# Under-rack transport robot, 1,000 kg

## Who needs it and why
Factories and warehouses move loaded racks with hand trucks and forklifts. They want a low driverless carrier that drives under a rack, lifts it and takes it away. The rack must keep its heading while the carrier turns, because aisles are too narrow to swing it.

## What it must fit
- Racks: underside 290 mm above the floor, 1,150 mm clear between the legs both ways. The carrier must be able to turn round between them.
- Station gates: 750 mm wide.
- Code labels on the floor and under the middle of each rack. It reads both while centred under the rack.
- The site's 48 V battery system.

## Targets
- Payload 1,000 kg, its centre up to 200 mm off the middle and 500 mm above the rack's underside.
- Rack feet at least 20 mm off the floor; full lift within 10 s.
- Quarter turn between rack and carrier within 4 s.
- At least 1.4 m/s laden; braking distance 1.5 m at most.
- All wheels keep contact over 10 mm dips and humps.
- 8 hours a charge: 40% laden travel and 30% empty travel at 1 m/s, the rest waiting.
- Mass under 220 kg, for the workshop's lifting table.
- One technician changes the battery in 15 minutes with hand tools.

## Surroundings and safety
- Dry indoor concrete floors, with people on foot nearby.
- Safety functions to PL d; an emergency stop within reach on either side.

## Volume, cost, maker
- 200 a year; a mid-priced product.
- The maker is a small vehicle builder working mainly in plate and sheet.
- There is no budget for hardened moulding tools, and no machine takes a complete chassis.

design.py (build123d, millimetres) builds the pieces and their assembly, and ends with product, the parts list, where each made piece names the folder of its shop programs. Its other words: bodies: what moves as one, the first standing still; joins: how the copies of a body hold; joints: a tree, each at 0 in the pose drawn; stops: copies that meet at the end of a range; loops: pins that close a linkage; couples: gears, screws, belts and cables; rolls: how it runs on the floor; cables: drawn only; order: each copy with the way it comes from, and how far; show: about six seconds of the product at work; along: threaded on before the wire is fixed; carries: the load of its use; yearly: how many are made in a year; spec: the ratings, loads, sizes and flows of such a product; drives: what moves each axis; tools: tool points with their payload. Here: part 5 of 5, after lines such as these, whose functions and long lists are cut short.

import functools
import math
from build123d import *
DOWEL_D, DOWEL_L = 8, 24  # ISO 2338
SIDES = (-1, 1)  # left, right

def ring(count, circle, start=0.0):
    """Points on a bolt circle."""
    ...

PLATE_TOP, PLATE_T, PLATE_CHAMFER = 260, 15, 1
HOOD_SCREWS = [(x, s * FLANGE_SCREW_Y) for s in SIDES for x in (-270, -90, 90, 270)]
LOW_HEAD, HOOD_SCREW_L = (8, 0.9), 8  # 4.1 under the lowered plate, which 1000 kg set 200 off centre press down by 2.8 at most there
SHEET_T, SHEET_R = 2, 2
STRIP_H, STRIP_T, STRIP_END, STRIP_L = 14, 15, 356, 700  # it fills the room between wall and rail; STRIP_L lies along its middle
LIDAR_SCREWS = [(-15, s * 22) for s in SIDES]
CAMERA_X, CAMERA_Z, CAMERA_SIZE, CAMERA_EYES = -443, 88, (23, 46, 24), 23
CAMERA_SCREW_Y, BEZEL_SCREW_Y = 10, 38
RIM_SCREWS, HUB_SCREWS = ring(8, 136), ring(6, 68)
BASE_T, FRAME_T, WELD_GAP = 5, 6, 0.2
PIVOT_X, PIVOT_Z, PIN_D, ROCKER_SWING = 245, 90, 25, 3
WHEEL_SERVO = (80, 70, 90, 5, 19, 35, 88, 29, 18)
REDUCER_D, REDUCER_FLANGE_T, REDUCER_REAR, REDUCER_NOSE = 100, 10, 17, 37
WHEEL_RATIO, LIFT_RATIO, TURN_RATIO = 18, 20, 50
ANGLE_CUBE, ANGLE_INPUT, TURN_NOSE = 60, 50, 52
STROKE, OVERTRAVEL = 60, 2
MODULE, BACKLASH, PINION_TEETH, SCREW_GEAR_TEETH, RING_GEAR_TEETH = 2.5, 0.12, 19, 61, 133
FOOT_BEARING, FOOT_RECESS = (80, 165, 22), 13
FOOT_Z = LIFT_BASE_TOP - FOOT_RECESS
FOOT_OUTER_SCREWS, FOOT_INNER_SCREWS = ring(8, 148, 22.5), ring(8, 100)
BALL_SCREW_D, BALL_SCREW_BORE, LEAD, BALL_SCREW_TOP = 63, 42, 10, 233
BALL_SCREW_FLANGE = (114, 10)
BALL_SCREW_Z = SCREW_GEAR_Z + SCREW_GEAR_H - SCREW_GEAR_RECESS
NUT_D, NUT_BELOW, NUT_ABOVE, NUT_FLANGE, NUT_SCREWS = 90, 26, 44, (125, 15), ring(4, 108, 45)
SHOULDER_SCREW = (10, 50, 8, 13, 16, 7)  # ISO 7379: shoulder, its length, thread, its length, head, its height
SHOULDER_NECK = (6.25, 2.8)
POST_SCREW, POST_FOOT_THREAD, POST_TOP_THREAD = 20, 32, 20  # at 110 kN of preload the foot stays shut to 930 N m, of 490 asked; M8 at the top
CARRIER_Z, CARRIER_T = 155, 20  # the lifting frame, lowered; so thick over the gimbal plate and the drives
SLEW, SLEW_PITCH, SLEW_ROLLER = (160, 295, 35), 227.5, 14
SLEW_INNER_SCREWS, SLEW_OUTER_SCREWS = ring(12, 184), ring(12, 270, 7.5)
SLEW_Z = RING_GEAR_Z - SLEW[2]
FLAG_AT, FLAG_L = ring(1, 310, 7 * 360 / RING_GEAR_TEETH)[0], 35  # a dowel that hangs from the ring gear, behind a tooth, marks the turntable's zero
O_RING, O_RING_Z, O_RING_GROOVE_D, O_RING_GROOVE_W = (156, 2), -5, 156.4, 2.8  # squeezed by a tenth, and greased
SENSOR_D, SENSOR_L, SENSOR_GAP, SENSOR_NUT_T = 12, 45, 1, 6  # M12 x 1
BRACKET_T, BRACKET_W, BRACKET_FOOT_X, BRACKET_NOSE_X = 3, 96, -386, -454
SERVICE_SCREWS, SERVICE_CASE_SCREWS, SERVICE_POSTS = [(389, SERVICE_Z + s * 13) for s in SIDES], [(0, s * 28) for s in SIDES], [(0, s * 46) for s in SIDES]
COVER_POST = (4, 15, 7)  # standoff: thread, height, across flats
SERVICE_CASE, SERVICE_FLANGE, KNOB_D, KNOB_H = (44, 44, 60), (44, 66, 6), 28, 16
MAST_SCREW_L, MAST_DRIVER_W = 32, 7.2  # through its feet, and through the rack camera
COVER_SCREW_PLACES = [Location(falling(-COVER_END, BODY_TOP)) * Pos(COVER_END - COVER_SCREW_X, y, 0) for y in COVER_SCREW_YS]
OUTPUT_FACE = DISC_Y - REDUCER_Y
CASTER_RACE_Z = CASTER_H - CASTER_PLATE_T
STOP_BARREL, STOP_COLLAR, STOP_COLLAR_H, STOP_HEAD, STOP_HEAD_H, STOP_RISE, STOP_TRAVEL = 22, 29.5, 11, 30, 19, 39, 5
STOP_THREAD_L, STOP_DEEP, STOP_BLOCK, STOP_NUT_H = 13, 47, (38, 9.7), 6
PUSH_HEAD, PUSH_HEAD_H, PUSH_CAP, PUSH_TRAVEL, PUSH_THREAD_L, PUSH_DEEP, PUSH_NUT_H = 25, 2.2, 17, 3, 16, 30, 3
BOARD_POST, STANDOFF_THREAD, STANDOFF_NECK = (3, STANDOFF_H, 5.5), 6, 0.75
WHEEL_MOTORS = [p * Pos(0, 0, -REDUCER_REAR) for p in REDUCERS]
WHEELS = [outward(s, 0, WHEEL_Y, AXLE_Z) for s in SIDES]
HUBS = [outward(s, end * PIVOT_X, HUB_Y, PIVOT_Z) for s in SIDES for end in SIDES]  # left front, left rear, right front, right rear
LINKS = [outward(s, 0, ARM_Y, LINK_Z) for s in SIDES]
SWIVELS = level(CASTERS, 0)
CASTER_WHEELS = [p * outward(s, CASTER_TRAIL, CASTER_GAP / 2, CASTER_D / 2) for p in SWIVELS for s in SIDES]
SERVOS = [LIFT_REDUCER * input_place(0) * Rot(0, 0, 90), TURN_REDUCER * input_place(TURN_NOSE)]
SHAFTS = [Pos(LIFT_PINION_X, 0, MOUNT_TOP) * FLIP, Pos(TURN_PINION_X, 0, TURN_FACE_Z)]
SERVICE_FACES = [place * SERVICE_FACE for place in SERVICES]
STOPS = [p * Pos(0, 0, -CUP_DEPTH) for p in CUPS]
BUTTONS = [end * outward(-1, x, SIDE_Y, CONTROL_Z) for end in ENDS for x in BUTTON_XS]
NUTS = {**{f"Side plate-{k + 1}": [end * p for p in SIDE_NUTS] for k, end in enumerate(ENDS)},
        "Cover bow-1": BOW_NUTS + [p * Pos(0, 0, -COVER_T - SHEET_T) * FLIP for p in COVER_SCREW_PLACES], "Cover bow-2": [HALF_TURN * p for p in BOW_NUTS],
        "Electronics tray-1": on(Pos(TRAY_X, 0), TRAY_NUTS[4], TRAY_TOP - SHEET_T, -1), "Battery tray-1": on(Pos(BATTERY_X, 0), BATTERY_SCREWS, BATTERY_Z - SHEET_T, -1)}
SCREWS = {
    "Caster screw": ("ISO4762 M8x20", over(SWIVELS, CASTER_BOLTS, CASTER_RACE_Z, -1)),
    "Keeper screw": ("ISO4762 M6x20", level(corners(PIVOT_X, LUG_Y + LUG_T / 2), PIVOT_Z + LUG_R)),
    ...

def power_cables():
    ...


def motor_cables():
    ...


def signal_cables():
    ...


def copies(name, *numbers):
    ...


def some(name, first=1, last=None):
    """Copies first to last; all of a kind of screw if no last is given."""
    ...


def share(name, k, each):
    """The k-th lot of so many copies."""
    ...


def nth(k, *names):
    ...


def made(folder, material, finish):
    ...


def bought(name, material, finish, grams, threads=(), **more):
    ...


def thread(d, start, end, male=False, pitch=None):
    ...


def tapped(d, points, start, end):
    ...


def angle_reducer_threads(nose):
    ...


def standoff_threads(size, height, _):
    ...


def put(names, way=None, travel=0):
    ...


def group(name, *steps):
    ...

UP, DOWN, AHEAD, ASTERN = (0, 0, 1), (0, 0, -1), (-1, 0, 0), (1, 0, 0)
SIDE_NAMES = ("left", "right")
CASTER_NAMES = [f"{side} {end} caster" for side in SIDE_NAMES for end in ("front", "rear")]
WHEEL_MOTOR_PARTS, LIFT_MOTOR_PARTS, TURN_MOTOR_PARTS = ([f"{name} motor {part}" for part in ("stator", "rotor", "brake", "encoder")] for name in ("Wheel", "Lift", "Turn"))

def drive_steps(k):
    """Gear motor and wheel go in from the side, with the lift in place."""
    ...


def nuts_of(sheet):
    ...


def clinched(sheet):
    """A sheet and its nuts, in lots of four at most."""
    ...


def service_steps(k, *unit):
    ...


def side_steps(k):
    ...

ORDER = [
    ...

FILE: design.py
    group("turn drive", put(nth(0, "Turn reducer housing", "Turn reducer output", "Turn reducer input", *TURN_MOTOR_PARTS)), put(share("Servo screw", 1, 4), (0, -1, 0), 25), put("Turn key-1", ASTERN, 10),
          put("Cable clamp-1", DOWN, 15), put(some("Clamp screw"), DOWN, 20)),
    group("guides", put("Lifting frame-1"), put(some("Guide housing", 1, 4), DOWN, 50), put(some("Guide screw"), DOWN, 30), put(some("Guide bush", 1, 4), DOWN, 30), put(some("Guide bush", 5, 8), UP, 40)),
    group("slewing ring", put("Ring gear-1"), put([*copies("Dowel", 3, 4), "Flag pin-1"], UP, 40), put(nth(0, "Slewing outer ring", "Slewing inner ring"), DOWN, 20), put(some("Outer ring screw"), DOWN, 55)),
    group("lifting frame", put("@guides"), put("Turn drive mount-1", UP, 20), put(some("Sleeve screw"), DOWN, 35), put("@turn drive", DOWN, 100), put(share("Face screw", 1, 4), UP, 20),
          put("Turn pinion-1", UP, 40), put("Set screw-2", ASTERN, 15), put("Sensor-3", UP, 30), put("Sensor nut-3", UP, 40),
          put("Gear guard-1", UP, 70), put(some("Guard screw"), UP, 15), put("Bearing seat-1", UP, 70), put("@slewing ring", UP, 65), put(some("Inner ring screw"), DOWN, 75)),
    group("lift", put("Lift base-1"), put(copies("Dowel", 1, 2), DOWN, 20), put(some("Lift rib", 1, 2), UP, 20), put(some("Rib screw"), DOWN, 35), put("@screw", UP, 60), put(some("Foot bearing screw"), DOWN, 30),
          put(some("Guide post", 1, 4), UP, 20), put(some("Post screw"), DOWN, 45), put("@lift drive", UP, 190), put(some("Mount screw"), UP, 20)),
    put(some("Pad shim", 1, 4), UP, 210), put("@lift", UP, 220), put(some("Lift base screw"), UP, 35),
    group("cameras", put("Camera holder-1"), put("Floor camera-1", UP, 20), put("Camera mast-1", UP, 45), put(some("Holder screw", 1, 2), UP, 105),
          put("Rack camera-1", UP, 20), put(some("Mast screw", 1, 2), UP, 40)),
    put("@cameras", DOWN, 195), put(some("Funnel screw"), DOWN, 15),
    put("Gimbal plate-1", UP, 115), put("@lifting frame", UP, 185), put(some("Cushion", 1, 4), UP, 80), put(some("Nut screw", 1, 4), UP, 140),
    put(some("Stop washer", 1, 4), UP, 20), put(some("Stop washer screw"), UP, 30),
    *drive_steps(0), *drive_steps(1),
    put(some("Sensor", 1, 2), (0, 1, 0), 30), put(some("Sensor nut", 1, 2), (0, 1, 0), 40),
    *(put(names, (0, s, 0), 45) for k, s in enumerate(SIDES) for names in (nth(k, "Cable duct"), share("Duct screw", k, 2))),
    group("tray", *clinched("Electronics tray-1"), put(some("Board nut", 1, 4), DOWN, 5), put(nth(0, "Computer", "Safety controller"), UP, 20), put(some("Computer screw"), UP, 12),
          put(some("Standoff", 5, 8), UP, 15), put("Control board-1", UP, 40), put(some("Board screw", 5, 8), UP, 10)),
    put("@tray", UP, 210), group("battery tray", *clinched("Battery tray-1")), put("@battery tray", UP, 220), put(some("Floor screw", 9), UP, 15),
    group("strap", put("Battery strap-1"), put("Battery pad-1", DOWN, 190)), put("@strap", UP, 210), put(some("Strap screw"), UP, 15),
    *service_steps(0, "Isolator-1", "Isolator knob-1"), *service_steps(1, "Service socket-1"),
    put("Contact strip-1", AHEAD, 40), put("Contact strip-2", ASTERN, 40),
    put("Bumper-1", UP, 40), put("Bumper-2", UP, 40),
    *side_steps(0), *side_steps(1),
    group("front bow", *clinched("Cover bow-1")), group("rear bow", *clinched("Cover bow-2")), put("@front bow", AHEAD, 90), put("@rear bow", ASTERN, 90), put(some("Bow screw"), UP, 12),
    group("front cover", put("Front cover-1"), put(some("Light lens", 1, 2), ASTERN, 100), put(some("LED strip", 1, 2), ASTERN, 100)),
    put("@front cover", UP, 200), put(some("Cover screw", 1, 4), COVER_SCREW_PLACES[0].z_axis.direction, 12),
    put("Hood-1", UP, 200), put(some("Hood screw", 1, len(HOOD_SCREWS)), UP, 12),
    # the battery slides in under the closed hood, and comes out the same way: eight screws with the rear cover's
    put("Battery-1", ASTERN, 240), put(some("Battery screw"), UP, 160), put(["Charging block-1", *some("Charging contact", 1, 2)], UP, 190), put(some("Rear screw", 1, 2), UP, 190),
    put("Top plate-1", UP, 30), put(some("Plate screw"), UP, 35), group("cap", put("Centre cap-1"), put("Cap window-1", UP, 15), put("O-ring-1", DOWN, 15)), put("@cap", UP, 55),
    put("Rear cover-1", ASTERN, 140), *(put(share("Cover screw", k + 2, 2), face.z_axis.direction, 12) for k, face in enumerate(SERVICE_FACES)),
]

BODIES = {
    "frame": ["Base plate-1"],
    "lift screw": nth(0, "Foot bearing inner ring", "Screw gear", "Ball screw") + some("Screw gear screw"),
    "lift pinion": nth(0, "Lift reducer output", "Lift key", "Lift pinion", "Set screw"),
    "lift rotor": nth(0, "Lift reducer input", "Lift motor rotor"),
    "lifting frame": [*nth(0, "Lifting frame", "Ball nut", "Gimbal plate", "Cable clamp", "Bearing seat", "Slewing inner ring", "Centre cap", "Cap window", "O-ring", "Gear guard", "Turn drive mount", "Turn reducer housing", "Turn motor stator", "Turn motor brake", "Turn motor encoder"),
                      *nth(2, "Sensor", "Sensor nut"), *some("Guide housing", 1, 4), *some("Guide bush", 1, 8), *some("Guide screw"), *some("Nut screw", 1, 4), *some("Cushion", 1, 4), *some("Sleeve screw"), *some("Guard screw"), *some("Inner ring screw"),
                      *share("Face screw", 1, 4), *share("Servo screw", 1, 4), *some("Clamp screw")],
    "turntable": [*nth(0, "Top plate", "Ring gear", "Slewing outer ring", "Flag pin"), *copies("Dowel", 3, 4), *some("Outer ring screw"), *some("Plate screw")],
    "turn pinion": [*nth(0, "Turn reducer output", "Turn key", "Turn pinion"), "Set screw-2"],
    "turn rotor": nth(0, "Turn reducer input", "Turn motor rotor"),
    "isolator knob": ["Isolator knob-1"],
}


def joint(name, kind, on_body, place, axis, **more):
    """A joint through the origin of a place, named like the body that it moves."""
    return {"name": name, "type": kind, "on": on_body, "moves": name, "at": list(place.position), "axis": list(axis), **more}


ACROSS = (0, 1, 0)
JOINTS = [
    {**joint("lift", "slide", "frame", Pos(0, 0, CARRIER_Z), UP, range=[-OVERTRAVEL, STROKE + OVERTRAVEL]), "moves": "lifting frame"},
    joint("turntable", "hinge", "lifting frame", Pos(0, 0, SLEW_Z), UP),
    joint("lift screw", "hinge", "frame", Pos(0, 0, FOOT_Z), UP),
    joint("lift pinion", "hinge", "frame", SHAFTS[0], UP),
    joint("lift rotor", "hinge", "frame", SERVOS[0], ASTERN),
    joint("turn pinion", "hinge", "lifting frame", SHAFTS[1], UP),
    joint("turn rotor", "hinge", "lifting frame", SERVOS[1], ACROSS),
    joint("isolator knob", "hinge", "frame", SERVICE_FACES[0], SERVICE_FACES[0].z_axis.direction, range=[0, 90], holds_by=["Isolator knob-1", "Isolator-1"]),
]
COUPLES = [
    {"follows": "lift screw", "drive": "lift", "ratio": -360 / LEAD, "between": ["Ball screw-1", "Ball nut-1"], "unit": True},
    {"follows": "lift pinion", "drive": "lift screw", "ratio": -SCREW_GEAR_TEETH / PINION_TEETH, "between": ["Lift pinion-1", "Screw gear-1"]},
    {"follows": "lift rotor", "drive": "lift pinion", "ratio": LIFT_RATIO, "between": ["Lift reducer input-1", "Lift reducer output-1"], "unit": True},
    {"follows": "turn pinion", "drive": "turntable", "ratio": -RING_GEAR_TEETH / PINION_TEETH, "between": ["Turn pinion-1", "Ring gear-1"]},
    {"follows": "turn rotor", "drive": "turn pinion", "ratio": TURN_RATIO, "between": ["Turn reducer input-1", "Turn reducer output-1"], "unit": True},
]
JOINS = [
    # MIG fillet welds of the frame
    *([piece, "Base plate-1", "weld"] for name in ("Side rail", "Cross beam", "Bumper rail") for piece in some(name, 1, 2)),
    *([piece, "Base plate-1", "weld"] for name in ("Lift pad", "Pivot lug", "Lug rib", "Corner gusset") for piece in some(name, 1, 4)),
    *([f"Lug rib-{n + 1}", other, "weld"] for n in range(4) for other in (f"Side rail-{n // 2 + 1}", f"Pivot lug-{n + 1}")),
    *([f"Corner gusset-{n + 1}", other, "weld"] for n, rail in enumerate((2, 1, 1, 2)) for other in (f"Side rail-{rail}", f"Cross beam-{2 - n // 2}")),
    *([beam, rail, "weld"] for beam in some("Cross beam", 1, 2) for rail in some("Side rail", 1, 2)),
    *([f"Guide bush-{n + 1}", f"Guide housing-{n % 4 + 1}", "press"] for n in range(8)),
    *([dowel, "Lift base-1", "press"] for dowel in copies("Dowel", 1, 2)),
    *([dowel, "Ring gear-1", "press"] for dowel in (*copies("Dowel", 3, 4), "Flag pin-1")),
    *([f"Pivot bush-{n + 1}", f"Rocker hub-{n // 2 + 1}", "press"] for n in range(8)),
    *([nut, sheet, "press"] for sheet in NUTS for nut in nuts_of(sheet)),
    *([nut, "Electronics tray-1", "press"] for nut in some("Board nut", 1, 4)),
    ["O-ring-1", "Slewing inner ring-1", "press"],  # squeezed in the bore, and pulled out by hand
    ["Cap window-1", "Centre cap-1", "glue"],  # an elastic seam of neutral-cure silicone fills the rebate all round
    ["Battery pad-1", "Battery strap-1", "glue"],
]
STOPS_MET = [{"joint": "lift", "at": end, "between": ["Guide housing-1", stop]} for end, stop in ((-OVERTRAVEL, "Guide post-1"), (STROKE + OVERTRAVEL, "Stop washer-1"))]
LOOPS = []
for k, side in enumerate(SIDE_NAMES):
    front, rear = ([*nth(n, "Rocker hub", "Shelf gusset", "Caster shelf", "Caster plate"), *share("Pivot bush", n, 2), *share("Caster screw", n, 4)] for n in (2 * k, 2 * k + 1))
    BODIES[f"{side} rocker"] = [*nth(k, "Rocker arm", "Link pin", "Wheel reducer housing", "Wheel reducer seal", "Wheel motor stator", "Wheel motor brake", "Wheel motor encoder"), *front,
                                *share("Wheel reducer bearing", k, 2), *share("Reducer screw", k, 8), *share("Wheel motor screw", k, 4)]
    BODIES[f"{side} lever"] = [*nth(k, "Caster lever"), *rear]
    BODIES[f"{side} block"] = nth(k, "Slide block")
    BODIES[f"{side} wheel"] = [*nth(k, "Wheel reducer output", "Wheel disc", "Wheel rim", "Tyre"), *share("Rim screw", k, 8), *share("Hub screw", k, 6)]
    BODIES[f"{side} rotor"] = nth(k, "Wheel motor rotor", "Wheel reducer sun")
    BODIES[f"{side} stop button"] = nth(k, "Stop button head")
    JOINTS += [joint(f"{side} rocker", "hinge", "frame", HUBS[2 * k], ACROSS, range=[-ROCKER_SWING, ROCKER_SWING], holds_by="load"),
               joint(f"{side} lever", "hinge", "frame", HUBS[2 * k + 1], ACROSS),
               joint(f"{side} block", "slide", f"{side} lever", LINKS[k], ASTERN),
               joint(f"{side} wheel", "hinge", f"{side} rocker", WHEELS[k], ACROSS),
               joint(f"{side} rotor", "hinge", f"{side} rocker", WHEEL_MOTORS[k], ACROSS),
               joint(f"{side} stop button", "slide", "frame", STOPS[k], (0, -SIDES[k], 0), range=[0, STOP_TRAVEL])]
    LOOPS.append({"between": [f"{side} block", f"{side} rocker"], "at": list(LINKS[k].position), "axis": list(ACROSS)})
    COUPLES.append({"follows": f"{side} rotor", "drive": f"{side} wheel", "ratio": WHEEL_RATIO, "between": nth(k, "Wheel reducer sun", "Wheel reducer output"), "unit": True})
    STOPS_MET += [{"joint": f"{side} rocker", "at": way * ROCKER_SWING, "between": [f"Rocker arm-{k + 1}", buffer]} for way, buffer in zip(SIDES, copies("Buffer", k + 3, k + 1))]
    for n, beam in enumerate(nth(k, "Rocker arm", "Caster lever"), 2 * k):
        gusset = f"Shelf gusset-{n + 1}"
        JOINS += [[gusset, beam, "weld"], *([piece, carrier, "weld"] for carrier in (beam, gusset) for piece in nth(n, "Rocker hub", "Caster shelf"))]
    JOINS += [[*nth(k, "Stop tab", "Side rail"), "weld"], [*nth(k, "Link pin", "Rocker arm"), "press"],
              [*nth(k, "Tyre", "Wheel rim"), "overmould"],
              [*nth(k, "Contact strip", "Bumper rail"), "glue"], [*nth(k, "Bumper", "Bumper rail"), "glue"], [*nth(k, "Stop cup", "Side plate"), "glue"],
              [f"Light lens-{k + 1}", "Front cover-1", "glue"], [*nth(k, "LED strip", "Light lens"), "glue"]]
for k, caster in enumerate(CASTER_NAMES):
    BODIES[caster] = nth(k, "Caster fork")
    JOINTS.append(joint(caster, "hinge", f"{SIDE_NAMES[k // 2]} {('rocker', 'lever')[k % 2]}", SWIVELS[k] * Pos(0, 0, CASTER_RACE_Z), UP))
    for n in (0, 1):
        BODIES[f"{caster} wheel {n + 1}"] = nth(2 * k + n, "Caster wheel")
        JOINTS.append(joint(f"{caster} wheel {n + 1}", "hinge", caster, CASTER_WHEELS[2 * k + n], ACROSS))
for k, button in enumerate(("power button", "reset button", "start button", "brake release button")):
    BODIES[button] = nth(k, "Push button cap")
    JOINTS.append(joint(button, "slide", "frame", BUTTONS[k], (0, -SIDES[k // 2], 0), range=[0, PUSH_TRAVEL]))

S355, ALUMINIUM, SHEET_STEEL, SHEET_ALUMINIUM = "structural steel S355", "aluminium 6061-T6", "steel DC01", "aluminium 5052-H32"
BLACK_PAINT, GREY_PAINT = "#111111 paint", "#5a5a5c paint"
WHEEL_DRIVE = ("servo gear motor 80 frame, 48 V 750 W, 2.39 N m, 3000 rpm, 24 V spring brake 1.5 N m, 17-bit safety encoder (PL d) with a second output, "
               "two-stage planetary wheel reducer 18:1, 6 kN radial at the tread")
LIFT_DRIVE = "servo gear motor 60 frame, 48 V 400 W, 1.27 N m, 3000 rpm, 24 V brake, absolute encoder, right-angle hypoid reducer 20:1, 12 N m"
TURN_DRIVE = "servo gear motor 60 frame, 48 V 400 W, 1.27 N m, 3000 rpm, 24 V brake, absolute encoder, right-angle planetary reducer 50:1, 30 N m, 60 peak, 20 mm shaft on taper rollers, 3 kN radial"
SERVO_PARTS = {"stator": ("steel", "black paint", 950), "rotor": ("steel", "bright steel", 350), "brake": ("steel", "grey paint", 400), "encoder": ("pa6", "black plastic", 80)}
BALL_SCREW = "hollow ball screw and nut 63 x 10, flanged, thread 141 long, with wipers, 45 kN"
FOOT = "four-point slewing bearing 80 x 165 x 22, sealed, static 95 kN axial"
SLEWING = "bolted crossed roller bearing 160 x 295 x 35, static 173 kN"
CASTER = "twin-wheel swivel castor 75 x 25, crowned hard polyurethane on steel, trail 32, plate 90 x 100, holes 66 x 76, 100 high, 600 kg"
STOP_BUTTON = "emergency stop switch for a 22 mm hole, flat 30 mm head, turned to release, 2 NC, 10 A"
PUSH_BUTTON = "panel push button 22 mm, momentary, flush, 2 NO, 5 A"
SCANNER = "2D safety lidar 60 x 60 x 86, 270 degrees, 25 m, protective fields to 3 m on two safety outputs, field sets chosen by two pairs of inputs, 24 V 4 W"
RADIO_UNIT = "Wi-Fi client 24 V 3 W with two stub antennas"
CHARGING = "charging collector with two contacts, 60 V 30 A"
ISOLATOR = "panel-mounted DC circuit breaker and isolator switch with a rotary knob, two poles, 80 V 80 A"
SERVICE_THREADS = tapped(4, SERVICE_CASE_SCREWS, -BRACKET_T, -BRACKET_T - SERVICE_FLANGE[2])

product = {
    "name": "Under-ride lifting AMR, 1000 kg",
    "yearly": 200,
    "pieces": {
        "Base plate": made("base_plate", S355, BLACK_PAINT),
        "Side rail": made("side_rail", S355, BLACK_PAINT),
        "Cross beam": made("cross_beam", S355, BLACK_PAINT),
        "Pivot lug": made("pivot_lug", S355, BLACK_PAINT),
        "Lug rib": made("lug_rib", S355, BLACK_PAINT),
        "Caster shelf": made("caster_shelf", S355, BLACK_PAINT),
        "Shelf gusset": made("shelf_gusset", S355, BLACK_PAINT),
        "Stop tab": made("stop_tab", S355, BLACK_PAINT),
        "Corner gusset": made("corner_gusset", S355, BLACK_PAINT),
        "Lift pad": made("lift_pad", S355, BLACK_PAINT),
        "Pad shim": made("pad_shim", SHEET_STEEL, "zinc steel"),
        "Bumper rail": made("bumper_rail", "mild steel S235", BLACK_PAINT),
        "Rocker arm": made("rocker_arm", S355, BLACK_PAINT),
        "Caster lever": made("caster_lever", S355, BLACK_PAINT),
        "Link pin": made("link_pin", "alloy steel 42CrMo4", "ground steel"),
        "Slide block": made("slide_block", "phosphor bronze", "bronze"),
        "Rocker hub": made("rocker_hub", S355, BLACK_PAINT),
        "Pivot pin": made("pivot_pin", "alloy steel 42CrMo4", "ground steel"),
        "Wheel rim": made("wheel_rim", ALUMINIUM, "black anodised aluminium"),
        "Tyre": made("tyre", "rubber", "#c8600f rubber"),  # millable polyurethane rubber (AU), 90 Shore A, pressed and vulcanised on the rim
        "Wheel disc": made("wheel_disc", ALUMINIUM, BLACK_PAINT),
        "Lift base": made("lift_base", ALUMINIUM, "aluminium"),
        "Lift rib": made("lift_rib", S355, "zinc steel"),
        "Gimbal plate": made("gimbal_plate", "alloy steel 42CrMo4", "blackened steel"),
        "Guide post": made("guide_post", "steel C45", "chrome"),
        "Stop washer": made("stop_washer", S355, "zinc steel"),
        "Screw gear": made("screw_gear", "steel C45", "blackened steel"),
        "Lift pinion": made("lift_pinion", "alloy steel 42CrMo4", "blackened steel"),
        "Turn pinion": made("turn_pinion", "alloy steel 42CrMo4", "blackened steel"),
        "Lift drive mount": made("lift_drive_mount", "mild steel S235", "zinc steel"),
        "Lifting frame": made("lifting_frame", ALUMINIUM, "aluminium"),
        "Guide housing": made("guide_housing", ALUMINIUM, "aluminium"),
        "Turn drive mount": made("turn_drive_mount", ALUMINIUM, "aluminium"),
        "Bearing seat": made("bearing_seat", ALUMINIUM, "aluminium"),
        "Ring gear": made("ring_gear", "steel C45", "blackened steel"),
        "Centre cap": made("centre_cap", ALUMINIUM, "#c4c4c4 paint"),
        "Gear guard": made("gear_guard", "ABS", "#161616 plastic"),
        "Top plate": made("top_plate", ALUMINIUM, "#606060 paint"),
        "Side plate": made("side_plate", SHEET_ALUMINIUM, BLACK_PAINT),
        "Cover bow": made("cover_bow", SHEET_ALUMINIUM, BLACK_PAINT),
        "Hood": made("hood", SHEET_ALUMINIUM, GREY_PAINT),
        "Front cover": made("front_cover", "ABS", GREY_PAINT),
        "Rear cover": made("rear_cover", "ABS", GREY_PAINT),
        "Bumper": made("bumper", "rubber EPDM", "#1e1e1e rubber"),
        "Light lens": made("light_lens", "resin", "#10e8f0 plastic"),
        "Stop cup": made("stop_cup", "PA12", "#161616 plastic"),
        "Camera bezel": made("camera_bezel", "PA12", "#202020 plastic"),
        "Camera holder": made("camera_holder", "PA12", "#202020 plastic"),
        "Cable clamp": made("cable_clamp", "PA12", "#202020 plastic"),
        "Sensor bracket": made("sensor_bracket", SHEET_STEEL, BLACK_PAINT),
        "Service bracket": made("service_bracket", SHEET_STEEL, "zinc steel"),
        "Electronics tray": made("electronics_tray", SHEET_ALUMINIUM, "aluminium"),
        "Battery tray": made("battery_tray", SHEET_ALUMINIUM, "aluminium"),
        "Battery strap": made("battery_strap", SHEET_STEEL, "zinc steel"),
        "Control board": made("control_board", "FR4", "green plastic"),
        "Power board": made("power_board", "FR4", "green plastic"),
        "Cap window": made("cap_window", "PC", "clear"),
        "Camera mast": made("camera_mast", "PA12", "#202020 plastic"),
        "Wheel motor stator": bought(WHEEL_DRIVE, "steel", "black paint", 1900),
        "Wheel motor rotor": bought(WHEEL_DRIVE, "steel", "bright steel", 750),
        "Wheel motor brake": bought(WHEEL_DRIVE, "steel", "grey paint", 650),
        "Wheel motor encoder": bought(WHEEL_DRIVE, "pa6", "black plastic", 100),
        "Wheel reducer housing": bought(WHEEL_DRIVE, "steel", "blackened steel", 1650, tapped(WHEEL_SERVO[3], ring(4, WHEEL_SERVO[2], 45), -REDUCER_REAR, 12 - REDUCER_REAR)),
        "Wheel reducer bearing": bought(WHEEL_DRIVE, "bearing steel", "ground steel", 160),
        "Wheel reducer seal": bought(WHEEL_DRIVE, "steel", "black paint", 25),
        "Wheel reducer output": bought(WHEEL_DRIVE, "steel", "bright steel", 1600, tapped(6, HUB_SCREWS, OUTPUT_FACE, OUTPUT_FACE - 13)),
        "Wheel reducer sun": bought(WHEEL_DRIVE, "steel", "bright steel", 155),
        **{f"{name} motor {part}": bought(unit, *data) for name, unit in (("Lift", LIFT_DRIVE), ("Turn", TURN_DRIVE)) for part, data in SERVO_PARTS.items()},
        "Lift reducer housing": bought(LIFT_DRIVE, "aluminium", "aluminium", 800, angle_reducer_threads(0)),
        "Lift reducer output": bought(LIFT_DRIVE, "steel", "bright steel", 300),
        "Lift reducer input": bought(LIFT_DRIVE, "steel", "bright steel", 85),
        "Turn reducer housing": bought(TURN_DRIVE, "aluminium", "aluminium", 1450, angle_reducer_threads(TURN_NOSE)),
        "Turn reducer output": bought(TURN_DRIVE, "steel", "bright steel", 520),
        "Turn reducer input": bought(TURN_DRIVE, "steel", "bright steel", 85),
        "Lift key": bought("parallel key DIN6885 A 5 x 5 x 25, steel C45", "steel C45", "bright steel", 4.7),
        "Turn key": bought("parallel key DIN6885 A 6 x 6 x 25, steel C45", "steel C45", "bright steel", 6.7),
        "Nut screw": bought("shoulder screw 10 x 50, M8, ISO 7379, 12.9", "alloy steel", "blackened steel", 45, [thread(SHOULDER_SCREW[2], (0, 0, -SHOULDER_NECK[1]), (0, 0, -SHOULDER_SCREW[3]), True)]),
        "Cushion": bought("rubber washer 10 x 20 x 2.5, NBR 70", "rubber NBR", "black rubber", 0.7),
        "Ball screw": bought(BALL_SCREW, "bearing steel", "bright steel", 2500, [thread(BALL_SCREW_D, (0, 0, BALL_SCREW_FLANGE[1]), (0, 0, BALL_SCREW_TOP - BALL_SCREW_Z), True, LEAD),
                                                                                 *tapped(6, FOOT_INNER_SCREWS, 0, BALL_SCREW_FLANGE[1])]),
        "Ball nut": bought(BALL_SCREW, "bearing steel", "grey steel", 2350, [thread(BALL_SCREW_D, (0, 0, -NUT_BELOW), (0, 0, NUT_ABOVE), pitch=LEAD), *tapped(8, NUT_SCREWS, 0, -NUT_FLANGE[1])]),
        "Foot bearing outer ring": bought(FOOT, "bearing steel", "ground steel", 1500, tapped(6, FOOT_OUTER_SCREWS, 0, FOOT_BEARING[2])),
        "Foot bearing inner ring": bought(FOOT, "bearing steel", "ground steel", 1100),
        "Slewing outer ring": bought(SLEWING, "bearing steel", "ground steel", 6546),
        "Slewing inner ring": bought(SLEWING, "bearing steel", "ground steel", 4854, tapped(10, SLEW_INNER_SCREWS, 0, SLEW[2])),
        "Pivot bush": bought("flanged composite bush 25 x 28 x 16.5, flange 35", "mild steel strip with sintered bronze and PTFE lining", "tin-plated steel", 19.35),
        "Shim": bought("shim ring 25 x 35 x 1, steel, DIN 988", "steel", "bright steel", 3.7),
        "Guide bush": bought("wrapped composite bush 40 x 44 x 20", "mild steel strip with sintered bronze and PTFE lining", "tin-plated steel", 40),
        "Buffer": bought("polyurethane rubber stop buffer 20 x 15, 90 Shore A, 3 kN, stud M6 x 6", "rubber", "black rubber", 12, [thread(6, (0, 0, 0), (0, 0, -FRAME_T), True)]),
        "Caster plate": bought(CASTER, "steel", "zinc steel", 600),
        "Caster fork": bought(CASTER, "steel", "zinc steel", 800),
        "Caster wheel": bought(CASTER, "polyurethane on steel", "#202020 plastic", 300),
        "Dowel": {"bought": f"ISO2338 {DOWEL_D}x{DOWEL_L}"},
        "Flag pin": {"bought": f"ISO2338 {DOWEL_D}x{FLAG_L}"},
        "Sensor": bought("inductive proximity sensor M12 x 1, flush, 2 mm on steel and aluminium alike (factor 1), PNP, 24 V", "brass", "nickel", 25, [thread(SENSOR_D, (0, 0, 0), (0, 0, -SENSOR_L), True, 1)]),
        "Sensor nut": {"bought": "ISO4035 M12x1"},
        "Contact strip": bought(f"safety contact strip {STRIP_H} x {STRIP_T}, 8k2, {STRIP_L} long", "rubber EPDM", "black rubber", 120),
        "LED strip": bought("flexible RGB LED strip 24 V 1.5 W, 10 x 100, self-adhesive", "silicone", "white plastic", 4),
        "Stop button body": bought(STOP_BUTTON, "pa6", "black plastic", 14, [thread(STOP_BARREL, (0, 0, -STOP_THREAD_L), (0, 0, -0.5), True, 1.5)]),
        "Stop button head": bought(STOP_BUTTON, "pa6", "red plastic", 9),
        "Stop button nut": bought(STOP_BUTTON, "pa6", "grey plastic", 4, [thread(STOP_BARREL, (0, 0, -STOP_NUT_H), (0, 0, 0), pitch=1.5)]),
        "Stop button contacts": bought(STOP_BUTTON, "pa6", "grey plastic", 28),
        "Push button body": bought(PUSH_BUTTON, "stainless steel 304", "blackened steel", 28.8, [thread(STOP_BARREL, (0, 0, 0), (0, 0, -PUSH_THREAD_L), True, 1)]),
        "Push button cap": bought(PUSH_BUTTON, "stainless steel 304", "blackened steel", 4.8),
        "Push button nut": bought(PUSH_BUTTON, "nickel brass", "nickel", 5, [thread(STOP_BARREL, (0, 0, -SHEET_T), (0, 0, -SHEET_T - PUSH_NUT_H), pitch=1)]),
        "Lidar base": bought(SCANNER, "aluminium", "#dcdcdc paint", 200, tapped(4, LIDAR_SCREWS, 0, 8)),
        "Lidar head": bought(SCANNER, "PC", "#0c0c0c plastic", 50),
        "Depth camera": bought("stereo depth camera 46 x 24 x 23, USB, 5 V 2 W", "aluminium", "#181818 paint", 50, [thread(3, (CAMERA_SIZE[0], s * CAMERA_SCREW_Y, 0), (CAMERA_SIZE[0] - 7, s * CAMERA_SCREW_Y, 0)) for s in SIDES]),
        "Floor camera": bought("floor code camera with ring light, 38 x 36, notched flange, reads at 100 mm, USB-C socket, 5 V 3 W", "aluminium", "black paint", 60),
        "Rack camera": bought("rack code camera with ring light, 34 x 22, 70 degrees, reads at 70 to 150 mm, USB-C socket, 5 V 2 W", "aluminium", "black paint", 35),
        "Servo drive": bought("dual servo drive 48 V, 2 x 20 A, 50 A peak, 24 V logic supply, CAN, two-channel safe torque off, monitored brake chopper with a fault contact, "
                              "brake leads looped through to a socket of their own", "aluminium", "black paint", 650),
        "Converter": bought("DC-DC converter 48 V (32 to 75) to 24 V, 200 W", "aluminium", "aluminium", 300),
        "Safety controller": bought("safety controller with motion monitor, 24 V 8 W, PL d, two-channel inputs for buttons, lift sensors, 8k2 edges and a scanner, two encoder inputs for safe stop, speed and direction, "
                                    "monitored reset, eight safe outputs, four two-pole brake outputs of 1 A, CAN", "PC", "#d8b400 plastic", 300),
        "Isolator": bought(ISOLATOR, "pa6", "grey plastic", 200, SERVICE_THREADS),
        "Isolator knob": bought(ISOLATOR, "pa6", "red plastic", 8),
        "Service socket": bought("touch-proof panel socket for a hand charger, 2 x 30 A, with two 24 V service pins", "pa6", "black plastic", 130, SERVICE_THREADS),
        "Braking resistor": bought("braking resistor 2.2 ohm 150 W, 8 kJ a stop, in an aluminium case, with a thermal switch that opens at 120 C", "aluminium", "aluminium", 400),
        "Contactor": bought("DC contactor, one pole, 80 V 100 A, coil 24 V 3 W, with mirror contact", "pa6", "black plastic", 250),
        "Fuse holder": bought("covered blade fuse holder with fuse, 58 V 7.5 A", "pa6", "black plastic", 30),
        "Resistor fuse": bought("covered blade fuse holder with fuse, 58 V 15 A", "pa6", "black plastic", 30),
        "Grommet": bought("split cable entry grommet with strain relief for a 40 mm hole, cables of 4, 12 and 5, 6 mm panel", "rubber", "black rubber", 15),
        "Cable duct": bought("open-slot cable duct 40 x 40, PVC, 210 long", "PVC", "grey plastic", 60),
        "Battery pad": bought("self-adhesive EPDM foam strip 26 x 260 x 3", "foam", "black rubber", 3),
        "O-ring": {"bought": f"ORING {O_RING[0]}x{O_RING[1]}"},
        "Clinch nut": {"bought": "CLINCH M4"},
        "Board nut": {"bought": "CLINCH M3"},
        "Computer": bought("fanless navigation computer 24 V 25 W", "aluminium", "#2c3440 paint", 950),
        "Radio": bought(RADIO_UNIT, "aluminium", "grey paint", 140),
        "Antenna": bought(RADIO_UNIT, "TPE", "black plastic", 10),
        "Speaker": bought("boxed loudspeaker 50 x 50 x 30, 8 ohm, 5 W", "ABS", "black plastic", 90),
        "Charging block": bought(CHARGING, "PA6-GF30", "black plastic", 260),
        "Charging contact": bought(CHARGING, "copper", "copper", 20),
        "Battery": bought("LiFePO4 battery 48 V 36 Ah, 50 A, 120 A peak for 10 s, with protection board, thermistors, switched charge ports and CAN", "steel", "#1f4e8c paint", 17000),
        "Standoff": bought("male-female hexagon standoff M3 x 10 + 6, 5.5 across flats, brass", "brass", "brass", 2.23, standoff_threads(*BOARD_POST)),

        "Cover post": bought("male-female hexagon standoff M4 x 15 + 6, 7 across flats, brass", "brass", "brass", 5.3, standoff_threads(*COVER_POST)),
        "Bezel screw": {"bought": "TAPPING 2.9x13"},
        "Holder screw": {"bought": f"TAPPING 2.9x{MAST_SCREW_L}"},
        "Mast screw": {"bought": f"TAPPING 2.9x{MAST_SCREW_L}"},
        **{name: {"bought": standard, "finish": "blackened steel"} for name, (standard, _) in SCREWS.items() if name != "Post screw"},
        "Hood screw": bought("hexagon socket screw M4 x 8 with an ultra-low head 8 x 0.9", "alloy steel", "blackened steel", 1, [thread(4, (0, 0, 0), (0, 0, -HOOD_SCREW_L), True)]),
        "Post screw": bought("hexagon socket countersunk screw M20 x 40, ISO 10642, 10.9", "alloy steel", "blackened steel", 125, [thread(POST_SCREW, (0, 0, -10.25), (0, 0, -40), True)]),
    },
    "bodies": BODIES,
    "joins": JOINS,
    "joints": JOINTS,
    "loops": LOOPS,
    "couples": COUPLES,
    "stops": STOPS_MET,
    "rolls": {"along": list(AHEAD), "wheels": [[f"{side} wheel", f"Tyre-{k + 1}"] for k, side in enumerate(SIDE_NAMES)]
              + [[f"{CASTER_NAMES[n // 2]} wheel {n % 2 + 1}", f"Caster wheel-{n + 1}"] for n in range(8)]},
    "drives": [
        # 2.39 N m x 18 x 0.93; 3000 rpm gives 1.57 m/s
        *({"joint": f"{side} wheel", "by": nth(k, "Wheel motor stator", "Wheel motor rotor"), "rated": 40, "peak": 100, "speed": 1000, "brake": True} for k, side in enumerate(SIDE_NAMES)),
        # the reducer's 12 N m x 61 / 19 on a lead of 10, at 0.85; 7.7 s a stroke
        {"joint": "lift", "by": nth(0, "Lift motor stator", "Lift motor rotor"), "rated": 20000, "peak": 30000, "speed": 7.8, "brake": True},
        # the reducer's 30 N m x 7 x 0.9
        {"joint": "turntable", "by": nth(0, "Turn motor stator", "Turn motor rotor"), "rated": 190, "peak": 380, "speed": 45, "brake": True},
    ],
    "tools": [{"on": "Top plate-1", "at": [0, 0, PLATE_TOP], "payload_kg": 1000}],
    "carries": [{"on": ["Top plate-1"], "newtons": 9810}],
    # Rails: 48 V, 90 A peak with both wheels at peak torque and speed, from the battery through the isolator and both contactors to the two
    #   servo drives, on 10 mm2 wires. What the battery can't take back in braking, the right drive's chopper burns in the braking resistor.
    #   A shorted chopper draws 22 A: the resistor's 15 A fuse blows, and its thermal switch or the chopper's fault contact opens both contactors.
    #   48 V, 5 A from the first contactor's input through the 7.5 A fuse to the power board. Its switch, which the power button closes and
    #   the control board opens, feeds the converter and, through a diode, precharges the drives; switched off, the robot draws nothing.
    #   24 V from the converter to the control board, fused there at 7 A, and on to the computer, the drives' logic and, through a changeover
    #   relay and a 4 A fuse, the safety controller. 54 V, 20 A from the charging block or the service socket to the battery's charge ports.
    # Left drive: left wheel motor and lift servo. Right drive: right wheel motor and turn servo. Each motor has an orange cable
    #   for its phases and brake (4 x 2.5 + 2 x 0.5 mm2) and a green one for its encoder. The drives hang on the control board's CAN.
    # Safety controller, inputs: both stop buttons on two channels, both bumper strips, the lidar's two field outputs, the reset button, the brake
    #   release button on two channels, the resistor's thermal switch, the chopper's fault contact and each wheel encoder's second output.
    #   The control board passes on the low and high sensors' signals, each on a track and a wire of its own: both are on with the lift down, both off with it up.
    #   Outputs: each contactor's coil, which reports back by its mirror contact; each drive's safe torque off, on two channels; two pairs that
    #   choose the lidar's field; and a two-pole output for each of the four brakes. These are the brakes' only supply: the drives loop the leads through.
    #   In a stop it watches the wheels slow at 0.7 m/s2, 1.40 m from 1.4 m/s, to which the drives are set; at rest, or as soon as they leave that ramp, it drops the brakes,
    #   the torque and the contactors. The lift's and the turntable's brakes drop at once. It does the same above 0.1 m/s astern, at any speed astern unless the low and high sensors are both on, and above
    #   the speed of the field in use: 0.3 m/s for the small one between a rack's legs, 1.44 m/s for the long one.
    # Brake release button: held, with the contactors open and under 0.3 m/s, it opens the two wheel brakes, never the lift's. The safety controller
    #   must see it go from off to on, so a stuck button or a short opens nothing. With a flat battery, 24 V on the service socket's pins feed
    #   the safety controller alone. M8 hoist rings fit the plate screws' holes.
    # Control board: start button, low, high and zero sensors, both lights, the battery's data, 24 V and CAN to the computer.
    # Computer: lidar, depth camera, floor camera, rack camera, radio and speaker, each with supply and data in one cable.
    # Cables pass the wheels and the lift in the two ducts; sleeves, ties and the plugs at the cables' ends are not drawn
    "cables": power_cables() + motor_cables() + signal_cables(),
    "order": ORDER,
    "show": [
        {"light": True, "seconds": 0.3},
        {"move": {"roll": 500}, "seconds": 1.5},
        {"move": {"lift": STROKE}, "seconds": 1.5},
        {"move": {"turntable": 180}, "seconds": 2},
        {"move": {"roll": 900}, "seconds": 1.2},
        {"move": {"lift": 0}, "seconds": 1.2},
    ],
    # 107 W for the electronics, 235 W more at 1 m/s laden and 40 W empty: 213 W over a shift that is 40% laden and 30% empty travel, from 1728 Wh.
    "spec": {"size": [954, 652, 260], "grams": 170000, "volts": 48, "watts": 213, "run_hours": 8, "ip": 20,
             "work": [{"drive": "lift screw", "by": "motor", "out": "lift", "travel": STROKE, "newtons": 10400, "rated": 38000}]},
}
